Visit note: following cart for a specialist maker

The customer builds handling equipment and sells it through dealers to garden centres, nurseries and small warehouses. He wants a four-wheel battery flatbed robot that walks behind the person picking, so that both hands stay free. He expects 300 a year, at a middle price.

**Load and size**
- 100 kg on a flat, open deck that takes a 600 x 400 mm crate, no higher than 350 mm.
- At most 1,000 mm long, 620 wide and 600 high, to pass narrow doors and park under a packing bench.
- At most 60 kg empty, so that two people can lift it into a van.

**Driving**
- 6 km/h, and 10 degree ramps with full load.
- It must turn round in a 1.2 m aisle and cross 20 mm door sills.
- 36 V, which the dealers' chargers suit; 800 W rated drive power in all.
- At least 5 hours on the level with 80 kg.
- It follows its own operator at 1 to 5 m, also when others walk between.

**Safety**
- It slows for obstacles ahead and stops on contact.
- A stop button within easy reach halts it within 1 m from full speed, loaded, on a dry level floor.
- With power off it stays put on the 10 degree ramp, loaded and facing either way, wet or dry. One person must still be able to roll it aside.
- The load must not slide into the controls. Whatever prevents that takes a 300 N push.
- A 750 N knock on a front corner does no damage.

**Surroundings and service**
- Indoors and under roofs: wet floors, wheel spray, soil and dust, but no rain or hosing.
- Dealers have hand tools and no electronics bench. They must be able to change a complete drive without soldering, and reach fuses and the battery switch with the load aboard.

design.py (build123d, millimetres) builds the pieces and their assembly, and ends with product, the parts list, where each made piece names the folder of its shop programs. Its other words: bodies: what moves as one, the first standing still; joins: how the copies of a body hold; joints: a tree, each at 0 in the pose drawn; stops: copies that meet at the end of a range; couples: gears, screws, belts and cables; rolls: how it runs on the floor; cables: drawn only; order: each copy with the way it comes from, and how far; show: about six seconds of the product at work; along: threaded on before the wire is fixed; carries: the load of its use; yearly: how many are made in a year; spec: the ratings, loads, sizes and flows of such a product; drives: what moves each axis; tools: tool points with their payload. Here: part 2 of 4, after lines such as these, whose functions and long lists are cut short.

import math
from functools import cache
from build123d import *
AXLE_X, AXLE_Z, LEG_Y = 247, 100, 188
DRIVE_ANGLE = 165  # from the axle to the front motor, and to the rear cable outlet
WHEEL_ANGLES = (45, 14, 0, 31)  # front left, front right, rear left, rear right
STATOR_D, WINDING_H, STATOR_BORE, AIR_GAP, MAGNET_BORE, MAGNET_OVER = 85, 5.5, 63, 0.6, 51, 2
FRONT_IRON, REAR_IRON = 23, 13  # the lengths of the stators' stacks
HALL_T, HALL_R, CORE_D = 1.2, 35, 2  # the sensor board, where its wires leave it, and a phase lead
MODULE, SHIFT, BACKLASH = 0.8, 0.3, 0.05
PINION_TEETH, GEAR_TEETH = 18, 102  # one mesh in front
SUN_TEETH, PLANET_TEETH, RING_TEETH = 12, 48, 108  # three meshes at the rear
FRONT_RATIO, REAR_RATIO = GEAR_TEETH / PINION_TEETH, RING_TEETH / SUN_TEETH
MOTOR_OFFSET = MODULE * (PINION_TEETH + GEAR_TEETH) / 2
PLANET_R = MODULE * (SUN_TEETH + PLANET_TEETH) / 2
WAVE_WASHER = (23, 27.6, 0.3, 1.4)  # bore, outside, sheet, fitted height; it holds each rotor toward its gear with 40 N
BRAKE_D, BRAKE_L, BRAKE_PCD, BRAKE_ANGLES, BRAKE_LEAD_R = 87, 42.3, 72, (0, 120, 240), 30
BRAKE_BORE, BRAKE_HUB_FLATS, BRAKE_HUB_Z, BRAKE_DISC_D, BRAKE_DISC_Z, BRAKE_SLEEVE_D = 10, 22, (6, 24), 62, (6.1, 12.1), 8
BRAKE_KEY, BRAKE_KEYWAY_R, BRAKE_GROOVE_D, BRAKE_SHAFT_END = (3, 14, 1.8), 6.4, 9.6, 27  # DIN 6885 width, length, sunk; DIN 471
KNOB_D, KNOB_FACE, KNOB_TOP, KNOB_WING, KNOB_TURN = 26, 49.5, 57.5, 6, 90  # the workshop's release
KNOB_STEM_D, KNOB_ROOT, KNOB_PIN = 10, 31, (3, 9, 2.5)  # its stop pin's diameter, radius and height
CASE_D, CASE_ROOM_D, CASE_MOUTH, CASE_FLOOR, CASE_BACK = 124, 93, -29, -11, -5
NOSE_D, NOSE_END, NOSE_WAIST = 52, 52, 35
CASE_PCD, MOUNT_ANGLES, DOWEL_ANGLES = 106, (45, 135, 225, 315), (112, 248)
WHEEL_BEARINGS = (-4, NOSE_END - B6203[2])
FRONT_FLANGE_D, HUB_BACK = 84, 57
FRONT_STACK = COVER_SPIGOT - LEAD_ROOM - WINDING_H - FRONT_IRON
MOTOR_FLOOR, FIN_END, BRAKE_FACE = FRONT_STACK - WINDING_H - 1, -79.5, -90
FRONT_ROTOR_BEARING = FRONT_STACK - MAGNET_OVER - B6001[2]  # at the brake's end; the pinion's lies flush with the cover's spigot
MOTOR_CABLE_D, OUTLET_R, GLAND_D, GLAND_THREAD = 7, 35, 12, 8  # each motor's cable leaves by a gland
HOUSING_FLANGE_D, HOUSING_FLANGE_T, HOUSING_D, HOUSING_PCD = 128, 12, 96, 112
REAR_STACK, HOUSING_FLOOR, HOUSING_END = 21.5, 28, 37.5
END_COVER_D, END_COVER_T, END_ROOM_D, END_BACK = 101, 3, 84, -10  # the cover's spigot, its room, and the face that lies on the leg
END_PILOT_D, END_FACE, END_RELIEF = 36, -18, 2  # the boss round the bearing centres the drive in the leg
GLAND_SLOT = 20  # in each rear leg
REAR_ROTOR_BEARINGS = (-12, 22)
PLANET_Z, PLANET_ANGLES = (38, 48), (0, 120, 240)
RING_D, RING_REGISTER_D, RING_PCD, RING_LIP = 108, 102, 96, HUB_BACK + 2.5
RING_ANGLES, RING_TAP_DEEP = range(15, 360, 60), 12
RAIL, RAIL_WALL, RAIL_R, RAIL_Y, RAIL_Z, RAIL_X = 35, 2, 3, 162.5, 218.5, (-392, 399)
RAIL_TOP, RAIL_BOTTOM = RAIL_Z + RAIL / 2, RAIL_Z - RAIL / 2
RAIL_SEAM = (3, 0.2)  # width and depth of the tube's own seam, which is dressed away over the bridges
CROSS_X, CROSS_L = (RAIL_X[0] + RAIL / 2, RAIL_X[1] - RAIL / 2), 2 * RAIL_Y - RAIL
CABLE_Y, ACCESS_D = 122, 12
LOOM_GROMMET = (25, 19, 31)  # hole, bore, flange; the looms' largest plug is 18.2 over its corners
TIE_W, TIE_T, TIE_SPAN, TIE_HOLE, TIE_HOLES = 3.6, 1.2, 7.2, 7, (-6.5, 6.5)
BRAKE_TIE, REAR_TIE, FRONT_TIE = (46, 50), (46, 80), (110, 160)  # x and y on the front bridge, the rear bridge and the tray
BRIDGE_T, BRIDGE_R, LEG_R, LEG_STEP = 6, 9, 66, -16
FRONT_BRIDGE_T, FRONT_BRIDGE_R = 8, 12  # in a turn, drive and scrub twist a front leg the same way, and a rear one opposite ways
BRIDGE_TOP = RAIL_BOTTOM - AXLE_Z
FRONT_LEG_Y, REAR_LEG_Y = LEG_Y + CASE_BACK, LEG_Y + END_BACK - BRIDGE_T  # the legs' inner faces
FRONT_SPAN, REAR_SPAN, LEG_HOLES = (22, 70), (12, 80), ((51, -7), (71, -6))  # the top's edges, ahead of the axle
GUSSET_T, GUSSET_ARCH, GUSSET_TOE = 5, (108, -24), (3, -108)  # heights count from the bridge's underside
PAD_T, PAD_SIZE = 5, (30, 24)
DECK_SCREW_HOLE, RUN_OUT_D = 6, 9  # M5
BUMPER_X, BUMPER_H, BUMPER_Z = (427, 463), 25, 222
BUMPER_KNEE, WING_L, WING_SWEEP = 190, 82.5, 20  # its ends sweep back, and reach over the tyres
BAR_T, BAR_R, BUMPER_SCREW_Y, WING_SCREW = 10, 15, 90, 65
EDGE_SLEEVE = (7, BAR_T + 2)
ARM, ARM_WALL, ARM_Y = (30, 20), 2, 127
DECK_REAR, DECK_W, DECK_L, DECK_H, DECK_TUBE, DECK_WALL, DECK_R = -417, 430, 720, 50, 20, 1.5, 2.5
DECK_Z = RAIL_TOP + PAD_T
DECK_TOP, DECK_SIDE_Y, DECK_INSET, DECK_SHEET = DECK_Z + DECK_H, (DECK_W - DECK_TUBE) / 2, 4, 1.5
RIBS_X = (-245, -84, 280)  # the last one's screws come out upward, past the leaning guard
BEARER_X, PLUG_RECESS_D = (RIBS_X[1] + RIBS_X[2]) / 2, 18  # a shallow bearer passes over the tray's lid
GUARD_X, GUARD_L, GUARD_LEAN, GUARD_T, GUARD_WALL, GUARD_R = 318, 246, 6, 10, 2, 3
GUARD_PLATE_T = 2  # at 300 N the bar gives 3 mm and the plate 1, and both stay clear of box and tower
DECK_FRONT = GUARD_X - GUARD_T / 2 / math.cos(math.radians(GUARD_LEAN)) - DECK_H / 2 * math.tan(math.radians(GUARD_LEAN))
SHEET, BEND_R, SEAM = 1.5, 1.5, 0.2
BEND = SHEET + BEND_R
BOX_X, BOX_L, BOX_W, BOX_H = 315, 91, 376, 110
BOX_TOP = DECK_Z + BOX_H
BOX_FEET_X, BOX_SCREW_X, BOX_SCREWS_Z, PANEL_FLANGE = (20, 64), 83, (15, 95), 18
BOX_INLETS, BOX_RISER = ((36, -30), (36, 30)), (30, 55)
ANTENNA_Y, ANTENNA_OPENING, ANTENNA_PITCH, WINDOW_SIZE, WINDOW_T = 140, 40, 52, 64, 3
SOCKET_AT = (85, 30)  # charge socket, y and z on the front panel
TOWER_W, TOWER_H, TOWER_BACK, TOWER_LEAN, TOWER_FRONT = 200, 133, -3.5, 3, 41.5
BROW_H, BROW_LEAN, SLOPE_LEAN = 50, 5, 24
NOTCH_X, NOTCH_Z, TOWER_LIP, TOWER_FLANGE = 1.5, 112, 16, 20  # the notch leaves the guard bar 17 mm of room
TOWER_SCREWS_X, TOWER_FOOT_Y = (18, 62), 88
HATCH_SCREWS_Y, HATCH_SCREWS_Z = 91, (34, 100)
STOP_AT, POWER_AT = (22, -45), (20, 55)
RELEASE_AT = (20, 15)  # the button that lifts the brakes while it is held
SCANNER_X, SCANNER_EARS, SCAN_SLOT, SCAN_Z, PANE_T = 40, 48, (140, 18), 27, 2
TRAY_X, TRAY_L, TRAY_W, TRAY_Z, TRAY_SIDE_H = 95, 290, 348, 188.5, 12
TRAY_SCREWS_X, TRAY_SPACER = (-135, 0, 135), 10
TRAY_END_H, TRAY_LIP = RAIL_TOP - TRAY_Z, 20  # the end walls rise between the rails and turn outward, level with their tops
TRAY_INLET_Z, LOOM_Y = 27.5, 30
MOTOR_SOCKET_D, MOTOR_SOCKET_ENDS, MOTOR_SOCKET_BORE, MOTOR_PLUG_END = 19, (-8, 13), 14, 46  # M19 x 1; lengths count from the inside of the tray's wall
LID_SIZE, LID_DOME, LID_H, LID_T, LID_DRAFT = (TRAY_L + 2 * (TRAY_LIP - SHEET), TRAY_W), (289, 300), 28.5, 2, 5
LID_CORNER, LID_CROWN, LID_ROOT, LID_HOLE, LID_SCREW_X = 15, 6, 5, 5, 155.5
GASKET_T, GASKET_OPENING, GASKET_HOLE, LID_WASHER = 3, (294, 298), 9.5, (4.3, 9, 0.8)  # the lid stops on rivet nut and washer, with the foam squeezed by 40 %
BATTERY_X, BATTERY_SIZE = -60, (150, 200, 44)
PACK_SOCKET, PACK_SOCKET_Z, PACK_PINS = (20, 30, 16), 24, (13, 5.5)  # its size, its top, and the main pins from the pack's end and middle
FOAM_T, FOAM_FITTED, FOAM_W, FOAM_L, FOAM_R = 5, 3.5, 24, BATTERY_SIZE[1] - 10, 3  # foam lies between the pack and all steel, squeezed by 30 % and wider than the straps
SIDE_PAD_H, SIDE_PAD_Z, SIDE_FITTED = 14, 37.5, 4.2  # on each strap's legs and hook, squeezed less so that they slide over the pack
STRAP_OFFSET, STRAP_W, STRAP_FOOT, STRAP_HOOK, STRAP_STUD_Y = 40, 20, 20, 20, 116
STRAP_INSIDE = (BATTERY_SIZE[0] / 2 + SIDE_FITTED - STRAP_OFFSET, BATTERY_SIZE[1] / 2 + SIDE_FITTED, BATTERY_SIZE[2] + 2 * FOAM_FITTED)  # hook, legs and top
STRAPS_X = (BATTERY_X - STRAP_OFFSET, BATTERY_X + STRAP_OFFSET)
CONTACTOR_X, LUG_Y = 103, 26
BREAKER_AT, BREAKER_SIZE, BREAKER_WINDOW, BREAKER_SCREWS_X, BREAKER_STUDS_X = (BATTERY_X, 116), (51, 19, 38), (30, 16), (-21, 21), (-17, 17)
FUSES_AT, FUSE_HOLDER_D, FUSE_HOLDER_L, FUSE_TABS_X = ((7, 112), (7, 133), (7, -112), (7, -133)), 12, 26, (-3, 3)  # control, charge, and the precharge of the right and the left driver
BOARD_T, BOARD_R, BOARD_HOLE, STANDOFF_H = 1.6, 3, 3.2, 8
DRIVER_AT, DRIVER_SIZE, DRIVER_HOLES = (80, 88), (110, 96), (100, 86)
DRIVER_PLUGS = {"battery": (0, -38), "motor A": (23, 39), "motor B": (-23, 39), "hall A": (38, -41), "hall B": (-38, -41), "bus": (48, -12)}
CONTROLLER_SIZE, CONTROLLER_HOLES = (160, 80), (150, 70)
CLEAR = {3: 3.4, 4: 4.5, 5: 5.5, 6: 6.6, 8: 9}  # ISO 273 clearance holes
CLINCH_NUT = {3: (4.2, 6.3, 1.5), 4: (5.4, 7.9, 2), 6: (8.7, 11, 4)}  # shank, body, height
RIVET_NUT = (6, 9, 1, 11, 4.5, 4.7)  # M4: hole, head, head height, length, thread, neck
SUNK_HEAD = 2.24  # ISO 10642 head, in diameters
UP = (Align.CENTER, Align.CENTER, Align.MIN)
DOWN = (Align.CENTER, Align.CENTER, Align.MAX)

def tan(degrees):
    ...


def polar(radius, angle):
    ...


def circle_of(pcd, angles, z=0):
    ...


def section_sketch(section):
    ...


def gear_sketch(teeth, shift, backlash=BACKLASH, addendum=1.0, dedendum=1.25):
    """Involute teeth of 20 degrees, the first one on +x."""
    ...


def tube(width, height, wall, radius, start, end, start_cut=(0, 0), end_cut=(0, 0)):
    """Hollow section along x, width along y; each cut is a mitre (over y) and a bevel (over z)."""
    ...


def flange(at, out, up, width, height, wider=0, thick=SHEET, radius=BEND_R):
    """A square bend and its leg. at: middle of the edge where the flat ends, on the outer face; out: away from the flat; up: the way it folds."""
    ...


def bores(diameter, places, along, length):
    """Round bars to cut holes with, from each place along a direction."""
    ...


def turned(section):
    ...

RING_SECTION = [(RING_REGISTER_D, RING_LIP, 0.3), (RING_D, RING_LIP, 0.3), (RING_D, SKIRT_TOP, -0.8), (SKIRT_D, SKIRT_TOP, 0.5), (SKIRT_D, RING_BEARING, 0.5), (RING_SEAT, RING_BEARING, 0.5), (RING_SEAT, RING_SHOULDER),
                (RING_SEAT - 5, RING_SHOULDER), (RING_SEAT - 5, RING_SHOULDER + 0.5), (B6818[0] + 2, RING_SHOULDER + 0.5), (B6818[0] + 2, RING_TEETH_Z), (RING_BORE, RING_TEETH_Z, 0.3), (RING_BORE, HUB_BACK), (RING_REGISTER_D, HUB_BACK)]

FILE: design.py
def ring_broach():
    return gear_sketch(RING_TEETH, -SHIFT, -BACKLASH, addendum=1.25, dedendum=1.05)


def make_ring_gear():
    """It is packed with grease, which the sealed bearing in its skirt keeps in."""
    with BuildPart() as ring:
        revolve(section_sketch(RING_SECTION), Axis.Z)
        extrude(ring_broach(), 100, dir=(0, 0, 1), mode=Mode.SUBTRACT)
        add(bores(3, circle_of(RING_PCD, RING_ANGLES, HUB_BACK), (0, 0, -1), RING_TAP_DEEP), mode=Mode.SUBTRACT)  # M3
    return ring.part


# ================================================================ chassis
# The holes for deck, box, tray and lid are drilled after welding, in one jig for the chassis and one for the deck, so that the patterns hold to 0.1.
RAIL_HOLES = [(d, BOX_X + x, side) for x in BOX_FEET_X for d, side in ((CLEAR[6], 1), (ACCESS_D, -1))] + [(RIVET_NUT[0], TRAY_X + x, side) for x in TRAY_SCREWS_X for side in (1, -1)]  # diameter, x, top or bottom wall


def make_rail():
    seam_ends = (RAIL_X[0], *[x - AXLE_X for x in REAR_SPAN], *[x + AXLE_X for x in FRONT_SPAN], RAIL_X[1])
    with BuildPart() as rail:
        add(tube(RAIL, RAIL, RAIL_WALL, RAIL_R, *RAIL_X))
        with BuildSketch(Plane.XZ.offset(RAIL / 2)):
            for start, end in zip(seam_ends[::2], seam_ends[1::2]):
                with Locations(((start + end) / 2, 0)):
                    SlotOverall(end - start - 2, RAIL_SEAM[0])
        extrude(amount=-RAIL_SEAM[1], mode=Mode.SUBTRACT)
        for d, x, side in RAIL_HOLES:
            add(bores(d, [(x, 0, 0)], (0, 0, side), RAIL), mode=Mode.SUBTRACT)
        add(bores(RUN_OUT_D, [(x, 0, 0) for x in RIBS_X], (0, 0, 1), RAIL), mode=Mode.SUBTRACT)  # under each deck pad, for its tap and its screw's tip
    return rail.part


def make_cross_member():
    with BuildPart() as member:
        add(tube(RAIL, RAIL, RAIL_WALL, RAIL_R, -CROSS_L / 2, CROSS_L / 2))
        add(bores(ACCESS_D, [(x, -RAIL, BUMPER_Z - RAIL_Z) for x in (-BUMPER_SCREW_Y, BUMPER_SCREW_Y)], (0, 1, 0), 2 * RAIL), mode=Mode.SUBTRACT)  # for the key at the bumper
    return member.part


def bridge(back, reach, inside, thick, radius, blend, holes, ties, slot=0):
    """The bent plate that carries both drives of an axle; holes are (diameter, x, z) in each leg, and a slot lets a drive's gland through beside the middle one."""
    bend, middle, outside = thick + radius, (reach + back) / 2, inside + thick
    shoulder, throat = BRIDGE_TOP - bend, BRIDGE_TOP - 30
    with BuildPart() as plate:
        with Locations((middle, 0, BRIDGE_TOP)):
            Box(reach - back, 2 * (outside - bend), thick, align=DOWN)
        for side in (-1, 1):
            add(flange((middle, side * (outside - bend), BRIDGE_TOP), (0, side, 0), (0, 0, -1), reach - back, bend, thick=thick, radius=radius))
            with BuildSketch(Plane.XZ.offset(side * (outside - thick / 2))) as leg:
                Circle(LEG_R)
                Polygon((reach, LEG_STEP), (reach, shoulder), (back, shoulder), (back, throat), polar(LEG_R, 112), (0, LEG_STEP), align=None)
                fillet(leg.vertices().filter_by(lambda v: abs(v.Y - LEG_STEP) < 0.1), 2)
                fillet(leg.vertices().sort_by_distance((back, throat, 0))[0], blend)
                for d, x, z in holes:
                    with Locations((x, z)):
                        Circle(d / 2, mode=Mode.SUBTRACT)
                if slot:
                    with Locations(polar(slot[0] / 2, DRIVE_ANGLE)):
                        SlotCenterToCenter(*slot, rotation=DRIVE_ANGLE, mode=Mode.SUBTRACT)
            extrude(amount=thick / 2, both=True)
        add(bores(TIE_HOLE, tie_holes(ties), (0, 0, -1), thick), mode=Mode.SUBTRACT)
    return plate.part


def tie_holes(ties):
    return [(x, side * y + step, BRIDGE_TOP) for x, y in ties for side in (-1, 1) for step in TIE_HOLES]


FRONT_MOUNTS = [polar(CASE_PCD / 2, DRIVE_ANGLE + a) for a in MOUNT_ANGLES]


def make_front_bridge():
    return bridge(*FRONT_SPAN, FRONT_LEG_Y, FRONT_BRIDGE_T, FRONT_BRIDGE_R, 12, [(NOSE_D + 0.3, 0, 0)] + [(CLEAR[6], *p) for p in FRONT_MOUNTS], [BRAKE_TIE])


def make_rear_bridge():
    holes = [(END_PILOT_D + 0.5, 0, 0)] + [(6, *p) for p in LEG_HOLES] + [(CLEAR[6], *polar(HOUSING_PCD / 2, DRIVE_ANGLE + a)) for a in MOUNT_ANGLES]
    return bridge(*REAR_SPAN, REAR_LEG_Y, BRIDGE_T, BRIDGE_R, 18, holes, [REAR_TIE], (OUTLET_R, GLAND_SLOT))


def gusset_plate(half, radius):
    """Its toes taper, so that the welds end where the legs bend least."""
    side = [(half, 0), (half, GUSSET_TOE[1]), (half - GUSSET_TOE[0], GUSSET_TOE[1]), GUSSET_ARCH]
    with BuildPart() as gusset:
        with BuildSketch() as outline:
            Polygon(*side[::-1], *[(-y, z) for y, z in side], align=None)
            fillet(outline.vertices().group_by(Axis.Y)[-1], radius + 0.3)
            fillet(outline.vertices().filter_by(lambda v: abs(v.Y - GUSSET_ARCH[1]) < 0.1), 4)
        extrude(amount=GUSSET_T)
    return gusset.part


def make_gusset():
    return gusset_plate(FRONT_LEG_Y, FRONT_BRIDGE_R)


def make_rear_gusset():
    return gusset_plate(REAR_LEG_Y, BRIDGE_R)


ARM_L = BUMPER_X[0] - BAR_T - RAIL_X[1]


def make_bumper_arm():
    return tube(*ARM, ARM_WALL, RAIL_R, 0, ARM_L)


WINGS = [Pos(0, side * BUMPER_KNEE) * Rot(0, 0, side * WING_SWEEP) for side in (1, -1)]  # from the middle of the bar's front face
WING_TIPS = [wing * Pos(0, side * WING_L) for wing, side in zip(WINGS, (1, -1))]
BUMPER_SCREWS = [Pos(0, side * BUMPER_SCREW_Y) for side in (1, -1)] + [wing * Pos(0, side * WING_SCREW) for wing, side in zip(WINGS, (1, -1))]


def make_bumper_bar():
    with BuildPart() as bar:
        with BuildSketch():
            with BuildLine():
                FilletPolyline(*[place.position for place in (WING_TIPS[1], WINGS[1], WINGS[0], WING_TIPS[0])], radius=BAR_R + BAR_T)
                offset(amount=BAR_T, side=Side.LEFT)
            make_face()
        extrude(amount=BUMPER_H / 2, both=True)
        with Locations(*BUMPER_SCREWS):
            add(bores(CLEAR[4], [(0, 0, 0)], (-1, 0, 0), BAR_T), mode=Mode.SUBTRACT)
        add(bores(EDGE_SLEEVE[0] + 1, [(0, 0, 0)], (-1, 0, 0), BAR_T), mode=Mode.SUBTRACT)  # for the safety edge's lead
    return bar.part


def pad(hole):
    with BuildPart() as block:
        with BuildSketch():
            RectangleRounded(*PAD_SIZE, 3)
            Circle(hole / 2, mode=Mode.SUBTRACT)
        extrude(amount=PAD_T)
    return block.part


def make_deck_pad():
    return pad(5)  # M5


def make_box_pad():
    return pad(CLEAR[6])


# ================================================================ deck and guard
def deck_side(side):
    return DECK_TUBE, DECK_H, DECK_WALL, DECK_R, DECK_REAR + DECK_TUBE / 2, DECK_FRONT, (-45 * side, 0), (0, -GUARD_LEAN)


def make_deck_side_left():
    return tube(*deck_side(1))


def make_deck_side_right():
    return tube(*deck_side(-1))


DECK_END = (DECK_TUBE, DECK_H, DECK_WALL, DECK_R, -DECK_SIDE_Y, DECK_SIDE_Y, (-45, 0), (45, 0))


def make_deck_end():
    return tube(*DECK_END)


RIB_L = DECK_W - 2 * DECK_TUBE
RIB_HOLES = [(d, x, side) for d, side in ((ACCESS_D, 1), (DECK_SCREW_HOLE, -1)) for x in (-RAIL_Y, RAIL_Y)]  # diameter, x, top or bottom wall


def make_deck_rib():
    with BuildPart() as rib:
        add(tube(DECK_TUBE, DECK_H, DECK_WALL, DECK_R, -RIB_L / 2, RIB_L / 2))
        for d, x, side in RIB_HOLES:
            add(bores(d, [(x, 0, 0)], (0, 0, side), DECK_H), mode=Mode.SUBTRACT)
    return rib.part


DECK_BEARER = (DECK_TUBE, DECK_TUBE, DECK_WALL, DECK_R, -RIB_L / 2, RIB_L / 2)


def make_deck_bearer():
    return tube(*DECK_BEARER)


DECK_MIDDLE = DECK_REAR + DECK_INSET + DECK_L / 2


def make_deck_sheet():
    with BuildPart() as sheet:
        with BuildSketch():
            RectangleRounded(DECK_L, DECK_W - 2 * DECK_INSET, 3)
            with Locations(*[(x - DECK_MIDDLE, y) for x in RIBS_X for y in (-RAIL_Y, RAIL_Y)]):
                Circle(PLUG_RECESS_D / 2, mode=Mode.SUBTRACT)  # the plugs seat on the ribs, flush with the sheet
        extrude(amount=DECK_SHEET)
    return sheet.part


GUARD_POST = (DECK_TUBE, GUARD_T, GUARD_WALL, GUARD_R, 0, GUARD_L - DECK_TUBE / 2, (0, 0), (45, 0))
GUARD_BAR = (DECK_TUBE, GUARD_T, GUARD_WALL, GUARD_R, -DECK_SIDE_Y, DECK_SIDE_Y, (-45, 0), (45, 0))


def make_guard_post():
    return tube(*GUARD_POST)


def make_guard_bar():
    return tube(*GUARD_BAR)


GUARD_FOOT = (DECK_H + DECK_SHEET) / math.cos(math.radians(GUARD_LEAN)) + (GUARD_T / 2 + GUARD_PLATE_T) * tan(GUARD_LEAN)  # where the plate's lower edge meets the deck


def make_guard_plate():
    """It lies on the load's side of posts and bar, and stands on the deck."""
    with BuildPart() as plate:
        Box(GUARD_PLATE_T, 2 * DECK_SIDE_Y, GUARD_L - DECK_TUBE / 2 - GUARD_FOOT, align=UP)
    return plate.part


# ================================================================ belly tray
def grid(size, x=0, y=0):
    return [(x + i * size[0] / 2, y + j * size[1] / 2) for i in (-1, 1) for j in (-1, 1)]


TRAY_SCREWS = [(x, y) for x in TRAY_SCREWS_X for y in (RAIL_Y, -RAIL_Y)]
STRAP_STUDS = [(x, y) for x in STRAPS_X for y in (STRAP_STUD_Y, -STRAP_STUD_Y)]
UNIT_STUDS = [(CONTACTOR_X, y) for y in (LUG_Y, -LUG_Y)]
BREAKER_SCREWS = [(BREAKER_AT[0] + x, BREAKER_AT[1]) for x in BREAKER_SCREWS_X]
DRIVER_SCREWS = grid(DRIVER_HOLES)
DRIVER_POSTS = [p for side in (1, -1) for p in grid(DRIVER_HOLES, DRIVER_AT[0], side * DRIVER_AT[1])]
TRAY_INLETS = [(MOTOR_SOCKET_D + 0.3, end, y) for end in (1, -1) for y in (CABLE_Y, -CABLE_Y)] + [(LOOM_GROMMET[0], 1, y) for y in (LOOM_Y, -LOOM_Y)]  # diameter, end wall, y
LID_SCREWS = TRAY_SCREWS + [(LID_SCREW_X, 0), (-LID_SCREW_X, 0)]
LID_Z = RAIL_TOP + RIVET_NUT[2] + LID_WASHER[2]
TRAY_TIES = [(FRONT_TIE[0] + x, side * FRONT_TIE[1]) for x in TIE_HOLES for side in (1, -1)]


def make_belly_tray():
    """Its corners, its seams to the rails and the looms in their grommets are closed with polyurethane sealer"""
    with BuildPart() as tray:
        with BuildSketch():
            Rectangle(TRAY_L - 2 * BEND, TRAY_W - 2 * BEND)
            for d, places in ((CLEAR[4], TRAY_SCREWS), (4, STRAP_STUDS + UNIT_STUDS), (CLINCH_NUT[3][0], DRIVER_POSTS), (TIE_HOLE, TRAY_TIES), (CLEAR[3], BREAKER_SCREWS), (FUSE_HOLDER_D + 0.3, FUSES_AT)):
                with Locations(*places):
                    Circle(d / 2, mode=Mode.SUBTRACT)
            with Locations(BREAKER_AT):
                RectangleRounded(BREAKER_WINDOW[0] + 0.5, BREAKER_WINDOW[1] + 0.5, 1, mode=Mode.SUBTRACT)
        extrude(amount=SHEET)
        for side in (-1, 1):
            add(flange((0, side * (TRAY_W / 2 - BEND), 0), (0, side, 0), (0, 0, 1), TRAY_L - 2 * BEND, TRAY_SIDE_H, BEND_R - SEAM))
            add(flange((side * (TRAY_L / 2 - BEND), 0, 0), (side, 0, 0), (0, 0, 1), TRAY_W - 2 * BEND, TRAY_SIDE_H, BEND_R - SEAM))
            with Locations((side * (TRAY_L - SHEET) / 2, 0, TRAY_SIDE_H)):
                Box(SHEET, CROSS_L - 2, TRAY_END_H - TRAY_SIDE_H - BEND, align=UP)
            add(flange((side * (TRAY_L / 2 - SHEET), 0, TRAY_END_H - BEND), (0, 0, 1), (side, 0, 0), CROSS_L - 2, TRAY_LIP))
        for d, end, y in TRAY_INLETS:
            add(bores(d, [(0, y, TRAY_INLET_Z)], (end, 0, 0), TRAY_L), mode=Mode.SUBTRACT)
        add(bores(RIVET_NUT[0], [(x, y, TRAY_END_H) for x, y in LID_SCREWS[-2:]], (0, 0, -1), SHEET), mode=Mode.SUBTRACT)
    return tray.part


def lid_form(wall=0, margin=0):
    """The lid's inside on a plate of its flange's size, or with a wall its outside."""
    grow = wall * tan(45 - LID_DRAFT / 2)
    with BuildPart() as form:
        with BuildSketch(Plane.XY.offset(wall)):
            RectangleRounded(LID_DOME[0] + 2 * grow, LID_DOME[1] + 2 * grow, LID_CORNER + grow)
        extrude(amount=LID_H, taper=LID_DRAFT)
        fillet(form.edges().group_by(Axis.Z)[-1], LID_CROWN + wall)
        with Locations((0, 0, wall)):
            Box(LID_SIZE[0] + 2 * margin, LID_SIZE[1] + 2 * margin, 10 + wall, align=DOWN)
        fillet(form.faces().filter_by(Plane.XY).group_by(Axis.Z)[1][0].inner_wires()[0].edges(), LID_ROOT - wall)
    return form.part


def make_tray_lid():
    """It keeps spray and fingers from the pack, the studs and the drivers."""
    with BuildPart() as lid:
        add(lid_form(LID_T))
        add(lid_form(margin=1), mode=Mode.SUBTRACT)
        add(bores(LID_HOLE, LID_SCREWS, (0, 0, 1), LID_T), mode=Mode.SUBTRACT)
    return lid.part


def make_lid_gasket():
    with BuildPart() as foam:
        with BuildSketch():
            Rectangle(*LID_SIZE)
            RectangleRounded(*GASKET_OPENING, LID_CORNER, mode=Mode.SUBTRACT)
            with Locations(*LID_SCREWS):
                Circle(GASKET_HOLE / 2, mode=Mode.SUBTRACT)
        extrude(amount=GASKET_T)
    return foam.part


def make_battery_strap():
    """It spans the pack and hooks over its end."""
    half, top, end = STRAP_INSIDE[1] + SHEET, STRAP_INSIDE[2] + SHEET, STRAP_INSIDE[0] - BEND_R
    with BuildPart() as strap:
        with BuildSketch(Plane.XY.offset(top)) as tee:
            Rectangle(STRAP_W, 2 * (half - BEND))
            Rectangle(end, STRAP_W, align=(Align.MIN, Align.CENTER))
            fillet(tee.vertices().filter_by(lambda v: math.isclose(v.X, abs(v.Y))), 3)
        extrude(amount=-SHEET)
        add(flange((end, 0, top), (1, 0, 0), (0, 0, -1), STRAP_W, STRAP_HOOK))
        for side in (-1, 1):
            add(flange((0, side * (half - BEND), top), (0, side, 0), (0, 0, -1), STRAP_W, top - BEND))
            add(flange((0, side * (half - SHEET), BEND), (0, 0, -1), (0, side, 0), STRAP_W, STRAP_FOOT))
        add(bores(CLEAR[4], [(0, STRAP_STUD_Y, 0), (0, -STRAP_STUD_Y, 0)], (0, 0, 1), SHEET), mode=Mode.SUBTRACT)
    return strap.part


def foam_pad(length):
    with BuildPart() as foam:
        with BuildSketch():
            RectangleRounded(FOAM_W, length, FOAM_R)
        extrude(amount=FOAM_T)
    return foam.part


def make_battery_pad():
    return foam_pad(FOAM_L)


def make_side_pad():
    return foam_pad(SIDE_PAD_H)


# ================================================================ control box and tower
BOX_FEET = [(x, y) for x in BOX_FEET_X for y in (RAIL_Y, -RAIL_Y)]
TOWER_FEET = [(x, y) for x in TOWER_SCREWS_X for y in (TOWER_FOOT_Y, -TOWER_FOOT_Y)]
SCANNER_FEET = [(SCANNER_X, y) for y in (SCANNER_EARS / 2, -SCANNER_EARS / 2)]
CONTROLLER_SCREWS = grid(CONTROLLER_HOLES)
CONTROLLER_POSTS = [(y, BOX_H / 2 + z) for y, z in CONTROLLER_SCREWS]


def make_control_box():
    with BuildPart() as box:
        with Locations((SHEET / 2, 0, BOX_H / 2)):
            Box(SHEET, BOX_W - 2 * BEND, BOX_H - 2 * BEND)
        for side in (-1, 1):
            add(flange((0, 0, BOX_H / 2 + side * (BOX_H / 2 - BEND)), (0, 0, side), (1, 0, 0), BOX_W - 2 * BEND, BOX_L, BEND - SEAM))
            add(flange((0, side * (BOX_W / 2 - BEND), BOX_H / 2), (0, side, 0), (1, 0, 0), BOX_H - 2 * BEND, BOX_L, BEND_R - SEAM))
        add(bores(CLEAR[4], [(BOX_SCREW_X, -BOX_W, z) for z in BOX_SCREWS_Z], (0, 1, 0), 2 * BOX_W), mode=Mode.SUBTRACT)
        add(bores(CLINCH_NUT[3][0], [(0, y, z) for y, z in CONTROLLER_POSTS], (1, 0, 0), SHEET), mode=Mode.SUBTRACT)
        for d, places in ((CLINCH_NUT[6][0], BOX_FEET), (LOOM_GROMMET[0], BOX_INLETS), (10, TOWER_FEET)):  # floor; the last are drains and let the key reach the tower's screws
            add(bores(d, places, (0, 0, 1), SHEET), mode=Mode.SUBTRACT)
        for d, places in ((CLEAR[4], TOWER_FEET), (CLINCH_NUT[3][0], SCANNER_FEET), (LOOM_GROMMET[0], [BOX_RISER])):  # roof
            add(bores(d, [(x, y, BOX_H) for x, y in places], (0, 0, -1), SHEET), mode=Mode.SUBTRACT)
    return box.part


PANEL_W, PANEL_H = BOX_W - 2 * SHEET - 0.1, BOX_H - 2 * SHEET - 0.8  # the box's sides are free flaps, and spring by what the bends stray
ANTENNA_SCREWS = [p for y in (ANTENNA_Y, -ANTENNA_Y) for p in grid((ANTENNA_PITCH, ANTENNA_PITCH), y, BOX_H / 2)]


def make_front_panel():
    with BuildPart() as panel:
        with BuildSketch(Plane.YZ.offset(BOX_L - SHEET)):
            with Locations((0, BOX_H / 2)):
                Rectangle(PANEL_W - 2 * BEND, PANEL_H)
                with Locations((ANTENNA_Y, 0), (-ANTENNA_Y, 0)):
                    RectangleRounded(ANTENNA_OPENING, ANTENNA_OPENING, 4, mode=Mode.SUBTRACT)
            with Locations(*ANTENNA_SCREWS):
                Circle(CLEAR[3] / 2, mode=Mode.SUBTRACT)
            with Locations(SOCKET_AT):
                Circle(16.2 / 2, mode=Mode.SUBTRACT)  # GX16
        extrude(amount=SHEET)
        for side in (-1, 1):
            add(flange((BOX_L, side * (PANEL_W / 2 - BEND), BOX_H / 2), (0, side, 0), (-1, 0, 0), PANEL_H, PANEL_FLANGE))
            add(bores(CLINCH_NUT[4][0], [(BOX_SCREW_X, 0, z) for z in BOX_SCREWS_Z], (0, side, 0), BOX_W), mode=Mode.SUBTRACT)
    return panel.part


def make_antenna_window():
    with BuildPart() as window:
        with BuildSketch():
            RectangleRounded(WINDOW_SIZE, WINDOW_SIZE, 6)
            with GridLocations(ANTENNA_PITCH, ANTENNA_PITCH, 2, 2):
                Circle(CLEAR[3] / 2, mode=Mode.SUBTRACT)
        extrude(amount=WINDOW_T)
    return window.part


# The tower's outline, x and z from the rear top edge of the control box.
BROW = (TOWER_FRONT + BROW_H * tan(BROW_LEAN), TOWER_H - BROW_H)
TOE = (BROW[0] + BROW[1] * tan(SLOPE_LEAN), 0)
HATCH = Plane((TOWER_BACK, 0, 0), x_dir=(0, -1, 0), z_dir=(-1, 0, -tan(TOWER_LEAN)))  # outer face of the rear flanges; its y runs up
SLOPE = Plane((TOE[0] - SCAN_Z * tan(SLOPE_LEAN), 0, SCAN_Z), x_dir=(0, 1, 0), z_dir=(1, 0, tan(SLOPE_LEAN)))  # outer face at the scanner's slot
HATCH_SCREWS = [(y, z) for y in (-HATCH_SCREWS_Y, HATCH_SCREWS_Y) for z in HATCH_SCREWS_Z]


def tower_side(side):
    y, foot = side * TOWER_W / 2, (1, TOE[0] - 4)
    back = lambda height: HATCH.from_local_coords((-y, height, -BEND))
    low, high = back(BEND + 1), back(NOTCH_Z)
    with BuildPart() as plate:
        with BuildSketch(Plane.XZ.offset(-side * (TOWER_W - SHEET) / 2)) as outline:
            Polygon((foot[0], BEND), (TOE[0] - BEND * tan(SLOPE_LEAN), BEND), BROW, (TOWER_FRONT, TOWER_H), (NOTCH_X, TOWER_H), (NOTCH_X, high.Z), (high.X, high.Z), (low.X, low.Z), (foot[0], low.Z), align=None)
            fillet(outline.vertices().group_by(Axis.Y)[-1], BEND)
        extrude(amount=SHEET / 2, both=True)
        add(flange((sum(foot) / 2, y, BEND), (0, 0, -1), (0, -side, 0), foot[1] - foot[0], TOWER_FLANGE))
        add(flange((low + high) / 2, HATCH.z_dir, (0, -side, 0), (high - low).length, TOWER_FLANGE))
        add(bores(CLINCH_NUT[4][0], [(x, side * TOWER_FOOT_Y, 0) for x in TOWER_SCREWS_X], (0, 0, 1), SHEET), mode=Mode.SUBTRACT)
        add(bores(CLINCH_NUT[4][0], [HATCH.from_local_coords((-side * HATCH_SCREWS_Y, z)) for z in HATCH_SCREWS_Z], -HATCH.z_dir, SHEET), mode=Mode.SUBTRACT)
    return plate.part


def make_tower_side_left():
    return tower_side(1)


def make_tower_side_right():
    return tower_side(-1)


def make_tower_front():
    with BuildPart() as front:
        with BuildSketch(Plane.XZ) as strip:
            with BuildLine() as outside:
                Polyline((NOTCH_X, TOWER_H - TOWER_LIP), (NOTCH_X, TOWER_H), (TOWER_FRONT, TOWER_H), BROW, (TOE[0] - tan(SLOPE_LEAN), 1))
                fillet(outside.vertices().group_by(Axis.Y)[-1], BEND)
                fillet(outside.vertices().sort_by_distance((*BROW, 0))[0], BEND_R)
                offset(amount=SHEET, side=Side.RIGHT)
            make_face()
        extrude(amount=TOWER_W / 2 - SHEET, both=True)
        for d, (x, y) in ((16.2, STOP_AT), (19.2, POWER_AT), (19.2, RELEASE_AT)):
            add(bores(d, [(x, y, TOWER_H)], (0, 0, -1), SHEET), mode=Mode.SUBTRACT)
        with BuildSketch(SLOPE):
            RectangleRounded(*SCAN_SLOT, 4)
        extrude(amount=-SHEET, mode=Mode.SUBTRACT)
    return front.part


def make_tower_hatch():
    with BuildPart() as hatch:
        with BuildSketch():
            with Locations((0, 0.5)):
                RectangleRounded(TOWER_W - 2, NOTCH_Z - 0.5, 2, align=(Align.CENTER, Align.MIN))
            with Locations(*HATCH_SCREWS):
                Circle(CLEAR[4] / 2, mode=Mode.SUBTRACT)
        extrude(amount=SHEET)
    return hatch.part


def make_scanner_window():
    """Black to the eye and clear to the scanner's infrared."""
    with BuildPart() as window:
        with BuildSketch():
            RectangleRounded(SCAN_SLOT[0] + 20, SCAN_SLOT[1] + 16, 4)
        extrude(amount=PANE_T)
    return window.part


# ================================================================ circuit boards
def board(size, holes):
    with BuildPart() as laminate:
        with BuildSketch():
            RectangleRounded(*size, BOARD_R)
            with Locations(*holes):
                Circle(BOARD_HOLE / 2, mode=Mode.SUBTRACT)
        extrude(amount=BOARD_T)
    return laminate.part

def make_driver_board():
    with BuildPart() as driver:
        add(board(DRIVER_SIZE, DRIVER_SCREWS))
        with Locations(DRIVER_PLUGS["motor A"], DRIVER_PLUGS["motor B"]), Locations((-10.87, -3.18), (10.87, -3.18)):
            Hole(3 / 2)  # pegs of a Molex Mega-Fit header
    return driver.part


def make_controller_board():
    return board(CONTROLLER_SIZE, CONTROLLER_SCREWS)


# ================================================================ bought units
def make_stator(iron):
    """Laminations with 18 slots; the stack's seat is z = 0 and the leads leave at +z."""
    with BuildPart() as stack:
        with BuildSketch():
            Circle(STATOR_D / 2)
            Circle(STATOR_BORE / 2, mode=Mode.SUBTRACT)
            with PolarLocations(STATOR_BORE / 2, 18):
                Rectangle(2.4, 1.2, mode=Mode.SUBTRACT)
        extrude(amount=iron)
    return stack.part


def make_windings(iron):
    outer, inner = STATOR_D - 4.4, STATOR_BORE + 2.6
    with BuildPart() as windings:
        for root, end in ((0, -WINDING_H), (iron, iron + WINDING_H)):
            revolve(section_sketch([(inner, root), (outer, root), (outer, end, 1.6), (inner, end, 1.6)]), Axis.Z)
            with Locations((0, 0, end)):
                with PolarLocations((outer + inner) / 4, 18):
                    Box(10, 1, 1.5 * WINDING_H, mode=Mode.SUBTRACT)  # between the coils
    return windings.part


def make_hall_board():
    """It lies on the windings, on the half that is turned away from the cable's outlet; the stack's end is z = 0."""
    with BuildPart() as sensors:
        with BuildSketch(Plane.XY.offset(WINDING_H)):
            Circle(38.5)
            Circle(STATOR_BORE / 2 + 0.4, mode=Mode.SUBTRACT)
            Rectangle(STATOR_D, STATOR_D, align=(Align.MIN, Align.CENTER), mode=Mode.SUBTRACT)
        extrude(amount=HALL_T)
        with Locations((0, 0, 0.2)):
            with PolarLocations(STATOR_BORE / 2 + 0.65, 3, 168, 24, endpoint=True):
                Box(1, 2.8, WINDING_H + 0.6, align=UP)  # Hall sensors
    return sensors.part


def make_magnet_ring(iron):
    with BuildPart() as ring:
        with BuildSketch(Plane.XY.offset(-MAGNET_OVER)):
            Circle(STATOR_BORE / 2 - AIR_GAP)
            Circle(MAGNET_BORE / 2, mode=Mode.SUBTRACT)
            with PolarLocations(STATOR_BORE / 2 - AIR_GAP, 20):
                Rectangle(6, 0.5, mode=Mode.SUBTRACT)  # between the magnets
        extrude(amount=iron + 2 * MAGNET_OVER)
    return ring.part


def make_brake_body():
    """Friction flange, dust ring, sleeves, armature and coil body; the mounting face is z = 0, and the lead leaves its back at -x."""
    low, high, bore, stem = BRAKE_DISC_Z[0] - 0.1, BRAKE_DISC_Z[1] + 0.1, BRAKE_HUB_FLATS + 4, KNOB_STEM_D + 0.1
    with BuildPart() as body:
        revolve(section_sketch([(bore, 0), (BRAKE_D, 0), (BRAKE_D, BRAKE_L, 0.7), (stem, BRAKE_L), (stem, KNOB_ROOT), (bore, KNOB_ROOT), (bore, high), (BRAKE_D - 2, high), (BRAKE_D - 2, low), (bore, low)]), Axis.Z)
        add(bores(BRAKE_SLEEVE_D, circle_of(BRAKE_PCD, BRAKE_ANGLES, low), (0, 0, 1), high - low))
        add(bores(4.3, circle_of(BRAKE_PCD, BRAKE_ANGLES), (0, 0, 1), BRAKE_L), mode=Mode.SUBTRACT)
        add(bores(KNOB_PIN[0], [(KNOB_PIN[1], 0, BRAKE_L)], (0, 0, 1), KNOB_PIN[2]))
    return body.part


def make_brake_disc():
    """It slides on the hub's hexagon."""
    with BuildPart() as disc:
        with BuildSketch(Plane.XY.offset(BRAKE_DISC_Z[0])):
            Circle(BRAKE_DISC_D / 2)
            RegularPolygon(BRAKE_HUB_FLATS / 2 + 0.03, 6, major_radius=False, mode=Mode.SUBTRACT)
        extrude(amount=BRAKE_DISC_Z[1] - BRAKE_DISC_Z[0])
    return disc.part


def make_brake_hub():
    low, high = BRAKE_HUB_Z
    with BuildPart() as hub:
        revolve(section_sketch([(BRAKE_BORE, low, 0.4), (BRAKE_HUB_FLATS + 2, low, 1), (BRAKE_HUB_FLATS + 2, high, 1), (BRAKE_BORE, high)]), Axis.Z)
        with BuildSketch():
            RegularPolygon(BRAKE_HUB_FLATS / 2, 6, major_radius=False)
        extrude(amount=high, mode=Mode.INTERSECT)
        Box(BRAKE_KEYWAY_R, BRAKE_KEY[0], 60, align=(Align.MIN, Align.CENTER, Align.CENTER), mode=Mode.SUBTRACT)
    return hub.part


def make_brake_knob():
    """A quarter turn draws the armature back over a cam, which holds it there: for the workshop's level floor, when the pack is out."""
    back, root = BRAKE_L + 0.1, KNOB_ROOT - 0.1
    with BuildPart() as knob:
        revolve(section_sketch([(0, KNOB_FACE), (KNOB_D, KNOB_FACE, 0.6), (KNOB_D, back), (KNOB_STEM_D, back), (KNOB_STEM_D, root), (KNOB_STEM_D + 4, root), (KNOB_STEM_D + 4, root - 1.5), (0, root - 1.5)]), Axis.Z)
        with BuildSketch(Plane.XY.offset(KNOB_FACE)):
            SlotOverall(KNOB_D - 2, KNOB_WING)
        extrude(amount=KNOB_TOP - KNOB_FACE)
        fillet(knob.edges().group_by(Axis.Z)[-1], 1.5)
        with BuildSketch(Plane.XY.offset(back)):
            SlotArc(Edge.make_circle(KNOB_PIN[1], start_angle=-KNOB_TURN, end_angle=0), KNOB_PIN[0] + 0.04)
        extrude(amount=KNOB_PIN[2] + 0.3, mode=Mode.SUBTRACT)
    return knob.part


def ball_track(bore, outside, width, play=0):
    with BuildPart() as balls:
        with Locations((0, 0, width / 2)):
            Torus((bore + outside) / 4, 0.14 * (outside - bore) + play)
    return balls.part


def make_inner_ring(bore, outside, width):
    race = bore + 0.32 * (outside - bore)
    with BuildPart() as ring:
        revolve(section_sketch([(bore, 0, 0.3), (race, 0), (race, width), (bore, width, 0.3)]), Axis.Z)
        add(ball_track(bore, outside, width, 0.02), mode=Mode.SUBTRACT)
    return ring.part


def make_outer_ring(bore, outside, width):
    """With its balls and both seals, which lie a little below the faces."""
    race, seal = bore + 0.35 * (outside - bore), outside - 0.3 * (outside - bore)
    with BuildPart() as ring:
        revolve(section_sketch([(race, 0.4), (seal, 0.4), (seal, 0), (outside, 0, 0.3), (outside, width, 0.3), (seal, width), (seal, width - 0.4), (race, width - 0.4)]), Axis.Z)
        add(ball_track(bore, outside, width))
    return ring.part


def make_battery():
    with BuildPart() as pack:
        Box(*BATTERY_SIZE, align=UP)
        fillet(pack.edges(), 3)
        with Locations((BATTERY_SIZE[0] / 2, 0, PACK_SOCKET_Z)):
            Box(*PACK_SOCKET, align=(Align.MIN, Align.CENTER, Align.MAX))  # XT90 2+2 socket, facing up
    return pack.part


def lugged_case(size):
    """A moulded case on two mounting lugs."""
    with BuildPart() as case:
        with BuildSketch():
            SlotOverall(2 * LUG_Y + 12, 14, rotation=90)
            with Locations((0, LUG_Y), (0, -LUG_Y)):
                Circle(CLEAR[4] / 2, mode=Mode.SUBTRACT)
        extrude(amount=4)
        with BuildSketch():
            RectangleRounded(*size[:2], 4)
        extrude(amount=size[2])
    return case.part


def terminals(places, z):
    """M5 studs with their nuts."""
    with BuildPart() as studs:
        with BuildSketch(Plane.XY.offset(z)):
            with Locations(*places):
                RegularPolygon(4, 6, major_radius=False)
        extrude(amount=4)
        add(bores(5, [(x, y, z) for x, y in places], (0, 0, 1), TERMINAL_H))
    return studs.part


CONTACTOR_SIZE, CONTACTOR_STUDS_Y, TERMINAL_H, TAB_L = (38, 38, 36), (-10, 10), 9, 7
ROCKER, BEZEL_H = (26, 12), 3


def make_breaker():
    """Its face lies on z = 0, and its bezel reaches through the panel below."""
    with BuildPart() as breaker:
        with BuildSketch():
            RectangleRounded(*BREAKER_SIZE[:2], 1)
        extrude(amount=BREAKER_SIZE[2])
        with BuildSketch():
            RectangleRounded(*BREAKER_WINDOW, 1)
            Rectangle(ROCKER[0] + 0.2, ROCKER[1] + 0.2, mode=Mode.SUBTRACT)
        extrude(amount=-BEZEL_H)
        add(terminals([(x, 0) for x in BREAKER_STUDS_X], BREAKER_SIZE[2]))
        add(bores(3, [(x, 0, 0) for x in BREAKER_SCREWS_X], (0, 0, 1), 6), mode=Mode.SUBTRACT)  # M3
    return breaker.part


def make_breaker_rocker():
    with BuildPart() as rocker:
        with BuildSketch(Plane.XZ):
            Polygon((-ROCKER[0] / 2, 0), (-ROCKER[0] / 2, -BEZEL_H), (0, -BEZEL_H), (ROCKER[0] / 2, -BEZEL_H - 4), (ROCKER[0] / 2, 0), align=None)
        extrude(amount=ROCKER[1] / 2, both=True)
    return rocker.part


def make_fuse_holder():
    """With its bayonet cap; the flange bears on z = 0."""
    with BuildPart() as holder:
        revolve(section_sketch([(0, -10), (13, -10, 0.8), (13, -2.5), (16, -2.5, 0.5), (16, 0), (FUSE_HOLDER_D, 0), (FUSE_HOLDER_D, 10), (10.5, 10), (10.5, FUSE_HOLDER_L, 0.5), (0, FUSE_HOLDER_L)]), Axis.Z)
        with Locations(*[(x, 0, FUSE_HOLDER_L) for x in FUSE_TABS_X]):
            Box(0.5, 4.8, TAB_L, align=UP)
    return holder.part


def make_contactor():
    with BuildPart() as contactor:
        add([lugged_case(CONTACTOR_SIZE), terminals([(0, y) for y in CONTACTOR_STUDS_Y], CONTACTOR_SIZE[2])])
    return contactor.part


def make_motor_socket():
    """It goes through the wall from inside, with its tail and the driver's plugs already on; the flange bears on z = 0."""
    back, mouth = MOTOR_SOCKET_ENDS
    with BuildPart() as socket:
        revolve(section_sketch([(0, 2), (MOTOR_SOCKET_BORE, 2), (MOTOR_SOCKET_BORE, mouth, 0.5), (MOTOR_SOCKET_D, mouth, 0.5), (MOTOR_SOCKET_D, 0), (23, 0), (23, -2.5), (17, -2.5), (17, back, 1), (0, back)]), Axis.Z)
        with Locations((0, MOTOR_SOCKET_BORE / 2, 2)):
            Box(2, 2, mouth - 3, align=UP)  # key
    return socket.part


def make_motor_plug():
    """With its coupling ring, as it sits on the socket."""
    mouth, nose = MOTOR_SOCKET_ENDS[1], MOTOR_SOCKET_BORE - 0.2
    with BuildPart() as plug:
        revolve(section_sketch([(0, 2.5), (nose, 2.5, 0.5), (nose, mouth), (MOTOR_SOCKET_D, mouth), (MOTOR_SOCKET_D, 6), (23, 6, 0.5), (23, 22, 0.8), (18, 22), (18, 36, -2), (10, MOTOR_PLUG_END), (0, MOTOR_PLUG_END)]), Axis.Z)
        with Locations((0, MOTOR_SOCKET_BORE / 2, 0)):
            Box(2.3, 2.3, mouth, align=UP, mode=Mode.SUBTRACT)  # keyway
    return plug.part


def make_scanner():
    with BuildPart() as scanner:
        with BuildSketch():
            SlotOverall(SCANNER_EARS + 8, 9, rotation=90)
            with Locations((0, SCANNER_EARS / 2), (0, -SCANNER_EARS / 2)):
                Circle(CLEAR[3] / 2, mode=Mode.SUBTRACT)
        extrude(amount=3)
        with BuildSketch():
            RectangleRounded(38.6, 38.6, 6)
        extrude(amount=20)
        Cylinder(17.6, 33.5, align=UP)
        fillet(scanner.edges().group_by(Axis.Z)[-1], 2)
    return scanner.part


ANCHOR_T = 14


def make_anchor():
    with BuildPart() as anchor:
        with BuildSketch():
            RectangleRounded(ANTENNA_PITCH + 9, ANTENNA_PITCH + 9, 5)
        extrude(amount=-ANCHOR_T)
        with GridLocations(ANTENNA_PITCH, ANTENNA_PITCH, 2, 2):
            Hole(3 / 2, 9)
    return anchor.part


def make_safety_edge():
    """Rubber profile on its aluminium channel, with mitred wings and a capped switching chamber; its back is x = 0."""
    depth = BUMPER_X[1] - BUMPER_X[0]
    tips = [tip * Plane.XZ.location for tip in WING_TIPS]
    with BuildPart() as edge:
        with BuildSketch(tips[1]) as profile:
            Rectangle(depth, BUMPER_H, align=(Align.MIN, Align.CENTER))
            fillet(profile.vertices().group_by(Axis.X)[-1], BUMPER_H / 2 - 0.5)
            fillet(profile.vertices().group_by(Axis.X)[0], 1)
        with BuildLine():
            Polyline(*[place.position for place in (WING_TIPS[1], WINGS[1], WINGS[0], WING_TIPS[0])])
        sweep(transition=Transition.RIGHT)
        with BuildSketch(*tips):
            with Locations((depth - 10.5, 0)):
                Circle(5.5)
                Circle(4, mode=Mode.SUBTRACT)
        extrude(amount=1, both=True, mode=Mode.SUBTRACT)
        with Locations(*BUMPER_SCREWS):
            add(bores(4, [(0, 0, 0)], (1, 0, 0), 9), mode=Mode.SUBTRACT)
        add(bores(EDGE_SLEEVE[0], [(0, 0, 0)], (-1, 0, 0), EDGE_SLEEVE[1]))  # the moulded sleeve of its lead
    return edge.part


STOP_RISE = 27


def make_stop_body():
    return turned([(0, -1), (13.4, -1), (13.4, 5), (20, 5, -1.2), (20, 0), (16, 0), (16, -9.5), (0, -9.5)])


def make_stop_nut():
    with BuildPart() as nut:
        with BuildSketch(Plane.XY.offset(-2)):
            Circle(10)
            Circle(8, mode=Mode.SUBTRACT)
            with PolarLocations(10, 12):
                Circle(1, mode=Mode.SUBTRACT)
        extrude(amount=-4)
    return nut.part


def make_stop_contacts():
    with BuildPart() as contacts:
        with BuildSketch(Plane.XY.offset(-9.5)):
            RectangleRounded(20, 20, 2)
        extrude(amount=-6)
        with Locations((-4.4, 0, -15.5), (4.4, 0, -15.5)):
            Box(8.5, 17.8, 12.5, align=DOWN)
            with Locations((0, -6.66, -12.5), (0, 6.66, -12.5)):
                Box(2.8, 0.5, 6, align=DOWN)  # solder tabs
    return contacts.part


def make_panel_nut(d, flats, low, high):
    with BuildPart() as nut:
        with BuildSketch(Plane.XY.offset(low)):
            RegularPolygon(flats / 2, 6, major_radius=False)
            Circle(d / 2 + 0.04, mode=Mode.SUBTRACT)
        extrude(amount=high - low)
    return nut.part


def make_stop_head():
    return turned([(0, STOP_RISE), (30, STOP_RISE, -7), (30, STOP_RISE - 14, -1.5), (13.2, STOP_RISE - 14), (13.2, 4.2), (0, 4.2)])


def make_push_button(lit):
    with BuildPart() as button:
        revolve(section_sketch([(0, 2.3), (14.5, 2.3), (14.5, 1.7), (16.9, 1.7), (16.9, 2), (22, 2, 0.8), (22, 0), (19, 0), (19, -16), (17, -16), (17, -30), (0, -30)]), Axis.Z)
        with Locations((-4.75, 0, -30), (0, 0, -30), (4.75, 0, -30), *[(0, -4.75, -30), (0, 4.75, -30)] * lit):
            Box(0.5, 2.8, TAB_L, align=DOWN)
    return button.part


def make_charge_socket():
    with BuildPart() as socket:
        revolve(section_sketch([(0, 1), (13.2, 1), (13.2, 11.5), (16, 11.5, 0.4), (16, 0), (19, 0), (19, -2.5), (16, -2.5), (16, -7.5), (0, -7.5)]), Axis.Z)
        with PolarLocations(3.8, 4, 45):
            with Locations((0, 0, -12)):
                Cylinder(0.75, 21.5, align=UP)
    return socket.part


# ================================================================ standard parts
def make_screw(d, length, head, key, deep):
    """A screw with a hexagon socket; head is its section above the shank."""
    with BuildPart() as screw:
        revolve(section_sketch([*head, (d, -length, 0.12 * d), (0, -length)]), Axis.Z)
        with BuildSketch(Plane.XY.offset(head[0][1])):
            RegularPolygon(key / 2, 6, major_radius=False)
        extrude(amount=-deep, mode=Mode.SUBTRACT)
    return screw.part


def make_cap_screw(d, length):
    across, key = {3: (5.5, 2.5), 4: (7, 3), 5: (8.5, 4), 6: (10, 5)}[d]
    return make_screw(d, length, [(0, d), (across, d, 0.08 * d), (across, 0), (d, 0)], key, 0.55 * d)


def make_button_screw(d, length):
    across, key = {3: (5.7, 2), 4: (7.6, 2.5)}[d]
    return make_screw(d, length, [(0, 0.55 * d), (0.9 * across, 0.55 * d, -0.45 * d), (across, 0), (d, 0)], key, 0.33 * d)


def make_sunk_screw(d, length):
    return make_screw(d, length, [(0, 0), (SUNK_HEAD * d, 0), (d, (1 - SUNK_HEAD) * d / 2)], {3: 2, 4: 2.5, 6: 4}[d], 0.38 * d)


def make_nut(d, flats, height, collar=0):
    with BuildPart() as nut:
        with BuildSketch():
            RegularPolygon(flats / 2, 6, major_radius=False)
        extrude(amount=height)
        revolve(section_sketch([(0, 0), (1.16 * flats, 0, 0.06 * flats), (1.16 * flats, height, 0.06 * flats), (0, height)]), Axis.Z, mode=Mode.INTERSECT)
        if collar:
            with Locations((0, 0, height)):
                Cone(0.47 * flats, 0.4 * flats, collar, align=UP)
        if d:
            Hole(d / 2)
    return nut.part


def make_hex_bolt(d, length):
    with BuildPart() as bolt:
        add(make_nut(0, 13, 5.3))
        revolve(section_sketch([(0, 0), (d, 0), (d, -length, 0.6), (0, -length)]), Axis.Z)
    return bolt.part


def make_ring(bore, outside, height):
    return turned([(bore, 0), (outside, 0), (outside, height), (bore, height)])


def make_pin(d, length):
    return turned([(0, 0), (d, 0, 0.1 * d), (d, length, 0.1 * d), (0, length)])


def make_stud(d, length):
    return turned([(0, 0), (d, 0), (d, length, 0.12 * d), (0, length)])


def make_clinch_nut(d):
    shank, body, height = CLINCH_NUT[d]
    return turned([(d, -0.9), (shank, -0.9), (shank, 0), (body, 0), (body, height), (d, height)])


def make_rivet_nut(d):
    hole, head, high, length, thread, neck = RIVET_NUT
    return turned([(neck, high), (head, high), (head, 0), (hole - 0.1, 0), (hole - 0.1, high - length, 0.4), (d, high - length), (d, high - length + thread), (neck, high - length + thread)])


def make_key(width, length):
    with BuildPart() as key:
        with BuildSketch():
            SlotOverall(length, width)
        extrude(amount=width)
    return key.part


def make_circlip(groove, back, lug, gap, hole):
    """DIN 471, as it sits in its groove; back and lug are its width opposite the gap and beside it."""
    inner, across = groove / 2, gap / 2 + hole
    with BuildPart() as ring:
        with BuildSketch():
            with Locations((0, 0.2 * back)):
                Circle(inner + 0.8 * back)
            with Locations((0, -0.6 * inner)):
                Rectangle(2 * (across + hole), inner + lug, align=(Align.CENTER, Align.MAX))
            Circle(inner + lug, mode=Mode.INTERSECT)
            Circle(inner, mode=Mode.SUBTRACT)
            Rectangle(gap, 2 * (inner + lug), align=(Align.CENTER, Align.MAX), mode=Mode.SUBTRACT)
            with Locations(*[(x, -math.sqrt((inner + lug - hole) ** 2 - x**2)) for x in (-across, across)]):
                Circle(hole / 2, mode=Mode.SUBTRACT)
        extrude(amount=1)
    return ring.part


def make_wave_washer():
    """Three waves, as fitted: it stands higher when free."""
    bore, outside, sheet, height = WAVE_WASHER
    rise = (height - sheet) / 2
    waves = [Edge.make_spline([(*polar(d / 2, a), rise + polar(rise, 3 * a)[0]) for a in range(0, 360, 10)], periodic=True) for d in (bore, outside)]
    with BuildPart() as washer:
        extrude(Face.make_surface_from_curves(*waves), sheet, dir=(0, 0, 1))
    return washer.part


def make_grommet(hole, bore, outside, panel):
    return turned([(bore, 2, -0.4), (outside, 2, -0.8), (outside, 0), (hole, 0), (hole, -panel), (min(1.2 * hole, hole + 2.4), -panel), (hole - 0.5, -panel - 2.5), (bore, -panel - 2.5)])


def make_gland():
    with BuildPart() as gland:
        add(make_nut(0, 15, 3.5))
        revolve(section_sketch([(0, -GLAND_THREAD), (GLAND_D, -GLAND_THREAD), (GLAND_D, 5.5), (16.8, 5.5), (16.8, 22, -4.5), (0, 22)]), Axis.Z)
        Hole(MOTOR_CABLE_D / 2)
    return gland.part


def make_cable_tie(bundle, panel):
    """Closed round a cable that lies along x on z = 0, and through two holes in the panel under it."""
    with BuildPart() as tie:
        with BuildSketch(Plane.YZ) as loop:
            with Locations((0, (bundle - panel) / 2)):
                Rectangle(TIE_SPAN + 2 * TIE_T, bundle + panel + 2 * TIE_T)
                Rectangle(TIE_SPAN, bundle + panel, mode=Mode.SUBTRACT)
            fillet(loop.vertices().group_by(Axis.Y)[-2], bundle / 2)
            fillet(loop.vertices().group_by(Axis.Y)[-1], bundle / 2 + TIE_T)
        extrude(amount=TIE_W / 2, both=True)
        with Locations((0, TIE_SPAN / 2, 0.2)):
            Box(6, 4.6, 5, align=(Align.CENTER, Align.MIN, Align.MIN))  # head
    return tie.part


def make_socket_cap():
    return turned([(0, 13.5), (19.5, 13.5, -1.5), (19.5, 4), (15.5, 4), (15.5, 11.5), (0, 11.5)])


def make_hole_plug():
    with BuildPart() as plug:
        revolve(section_sketch([(0, 1.5), (15.5, 1.2), (15.5, 0), (11.9, 0), (11.9, -DECK_WALL), (12.64, -2.3), (10.9, -9.5), (9.74, -9.5), (9.74, 0), (0, 0)]), Axis.Z)
        with Locations((0, 0, -0.8)):
            with PolarLocations(6, 4):
                Box(6, 1.5, 10, align=DOWN, mode=Mode.SUBTRACT)  # between the fingers
    return plug.part


def make_rail_plug():
    with BuildPart() as plug:
        with BuildSketch():
            RectangleRounded(RAIL, RAIL, RAIL_R)
        extrude(amount=4)
        chamfer(plug.edges().group_by(Axis.Z)[-1], 0.8)
        with BuildSketch():
            RectangleRounded(RAIL - 2 * RAIL_WALL + 0.08, RAIL - 2 * RAIL_WALL + 0.08, 2)
            RectangleRounded(RAIL - 2 * RAIL_WALL - 3.2, RAIL - 2 * RAIL_WALL - 3.2, 1, mode=Mode.SUBTRACT)
        extrude(amount=-13)
    return plug.part


# ================================================================ places
def facing(at, z_dir, x_dir=None):
    return Plane(at, x_dir=x_dir, z_dir=z_dir).location


def on_circle(places, pcd, angles, z, flip=False):
    return [place * Location(p, (180 * flip, 0, 0)) for place in places for p in circle_of(pcd, angles, z)]


FLIP = Rot(180, 0, 0)
SIDES = (1, -1)  # left, right
CORNERS = [(AXLE_X, 1), (AXLE_X, -1), (-AXLE_X, 1), (-AXLE_X, -1)]
DRIVES = [facing((x, side * LEG_Y, AXLE_Z), (0, side, 0), (polar(1, DRIVE_ANGLE)[0], 0, polar(1, DRIVE_ANGLE)[1])) for x, side in CORNERS]
TURNS = [a - DRIVE_ANGLE for a in WHEEL_ANGLES]
WHEELS = [drive * Rot(0, 0, turn) for drive, turn in zip(DRIVES, TURNS)]
FRONT, REAR = DRIVES[:2], DRIVES[2:]
MOTORS = [drive * Pos(MOTOR_OFFSET, 0, 0) for drive in FRONT]
STACKS = [motor * Pos(0, 0, FRONT_STACK) for motor in MOTORS] + [drive * Pos(0, 0, REAR_STACK) * FLIP for drive in REAR]
IRONS, RATIOS = 2 * [FRONT_IRON] + 2 * [REAR_IRON], 2 * [FRONT_RATIO] + 2 * [REAR_RATIO]
ROTORS = [axis * Rot(0, 0, 180 / teeth - ratio * turn) for axis, teeth, ratio, turn in zip(MOTORS + REAR, 2 * [PINION_TEETH] + 2 * [SUN_TEETH], RATIOS, TURNS)]  # teeth in mesh
HUBS = [rotor * Pos(0, 0, FRONT_STACK) for rotor in ROTORS[:2]] + [rotor * Pos(0, 0, REAR_STACK) * FLIP for rotor in ROTORS[2:]]
BRAKES, BRAKE_HUBS = ([axis * Pos(0, 0, BRAKE_FACE) * FLIP for axis in axes] for axes in (MOTORS, ROTORS[:2]))
GLANDS = [motor * Pos(OUTLET_R, 0, CASE_MOUTH) for motor in MOTORS] + [drive * Pos(OUTLET_R, 0, END_BACK) * FLIP for drive in REAR]
PINS = [drive * Pos(*polar(PLANET_R, a)) for drive in REAR for a in PLANET_ANGLES]
PLANETS = [drive * Pos(*polar(PLANET_R, a)) * Rot(0, 0, a + (turn - a) * RING_TEETH / PLANET_TEETH) for drive, turn in zip(REAR, TURNS[2:]) for a in PLANET_ANGLES]
ROTOR_BEARINGS = [axis * Pos(0, 0, FRONT_ROTOR_BEARING) for axis in MOTORS] + [axis * Pos(0, 0, z) for z in REAR_ROTOR_BEARINGS for axis in REAR]  # the first four float
SHAFT_BEARINGS = [drive * Pos(0, 0, z) for drive in FRONT for z in WHEEL_BEARINGS]
BUMPER = Pos(BUMPER_X[0], 0, BUMPER_Z)
LID = Pos(TRAY_X, 0, LID_Z)
TRAY = Pos(TRAY_X, 0, TRAY_Z)
BOX = Pos(BOX_X, 0, DECK_Z)
TOWER = Pos(BOX_X, 0, BOX_TOP)
GUARD = Pos(GUARD_X, 0, DECK_Z) * Rot(0, -GUARD_LEAN, 0)
DECK_FEET = [(x, side * RAIL_Y) for x in RIBS_X for side in SIDES]
DRIVERS = [TRAY * Pos(DRIVER_AT[0], side * DRIVER_AT[1], STANDOFF_H) * Rot(0, 0, 90 - 90 * side) for side in SIDES]
CONTROLLER = BOX * facing((STANDOFF_H, 0, BOX_H / 2), (1, 0, 0), (0, 1, 0))
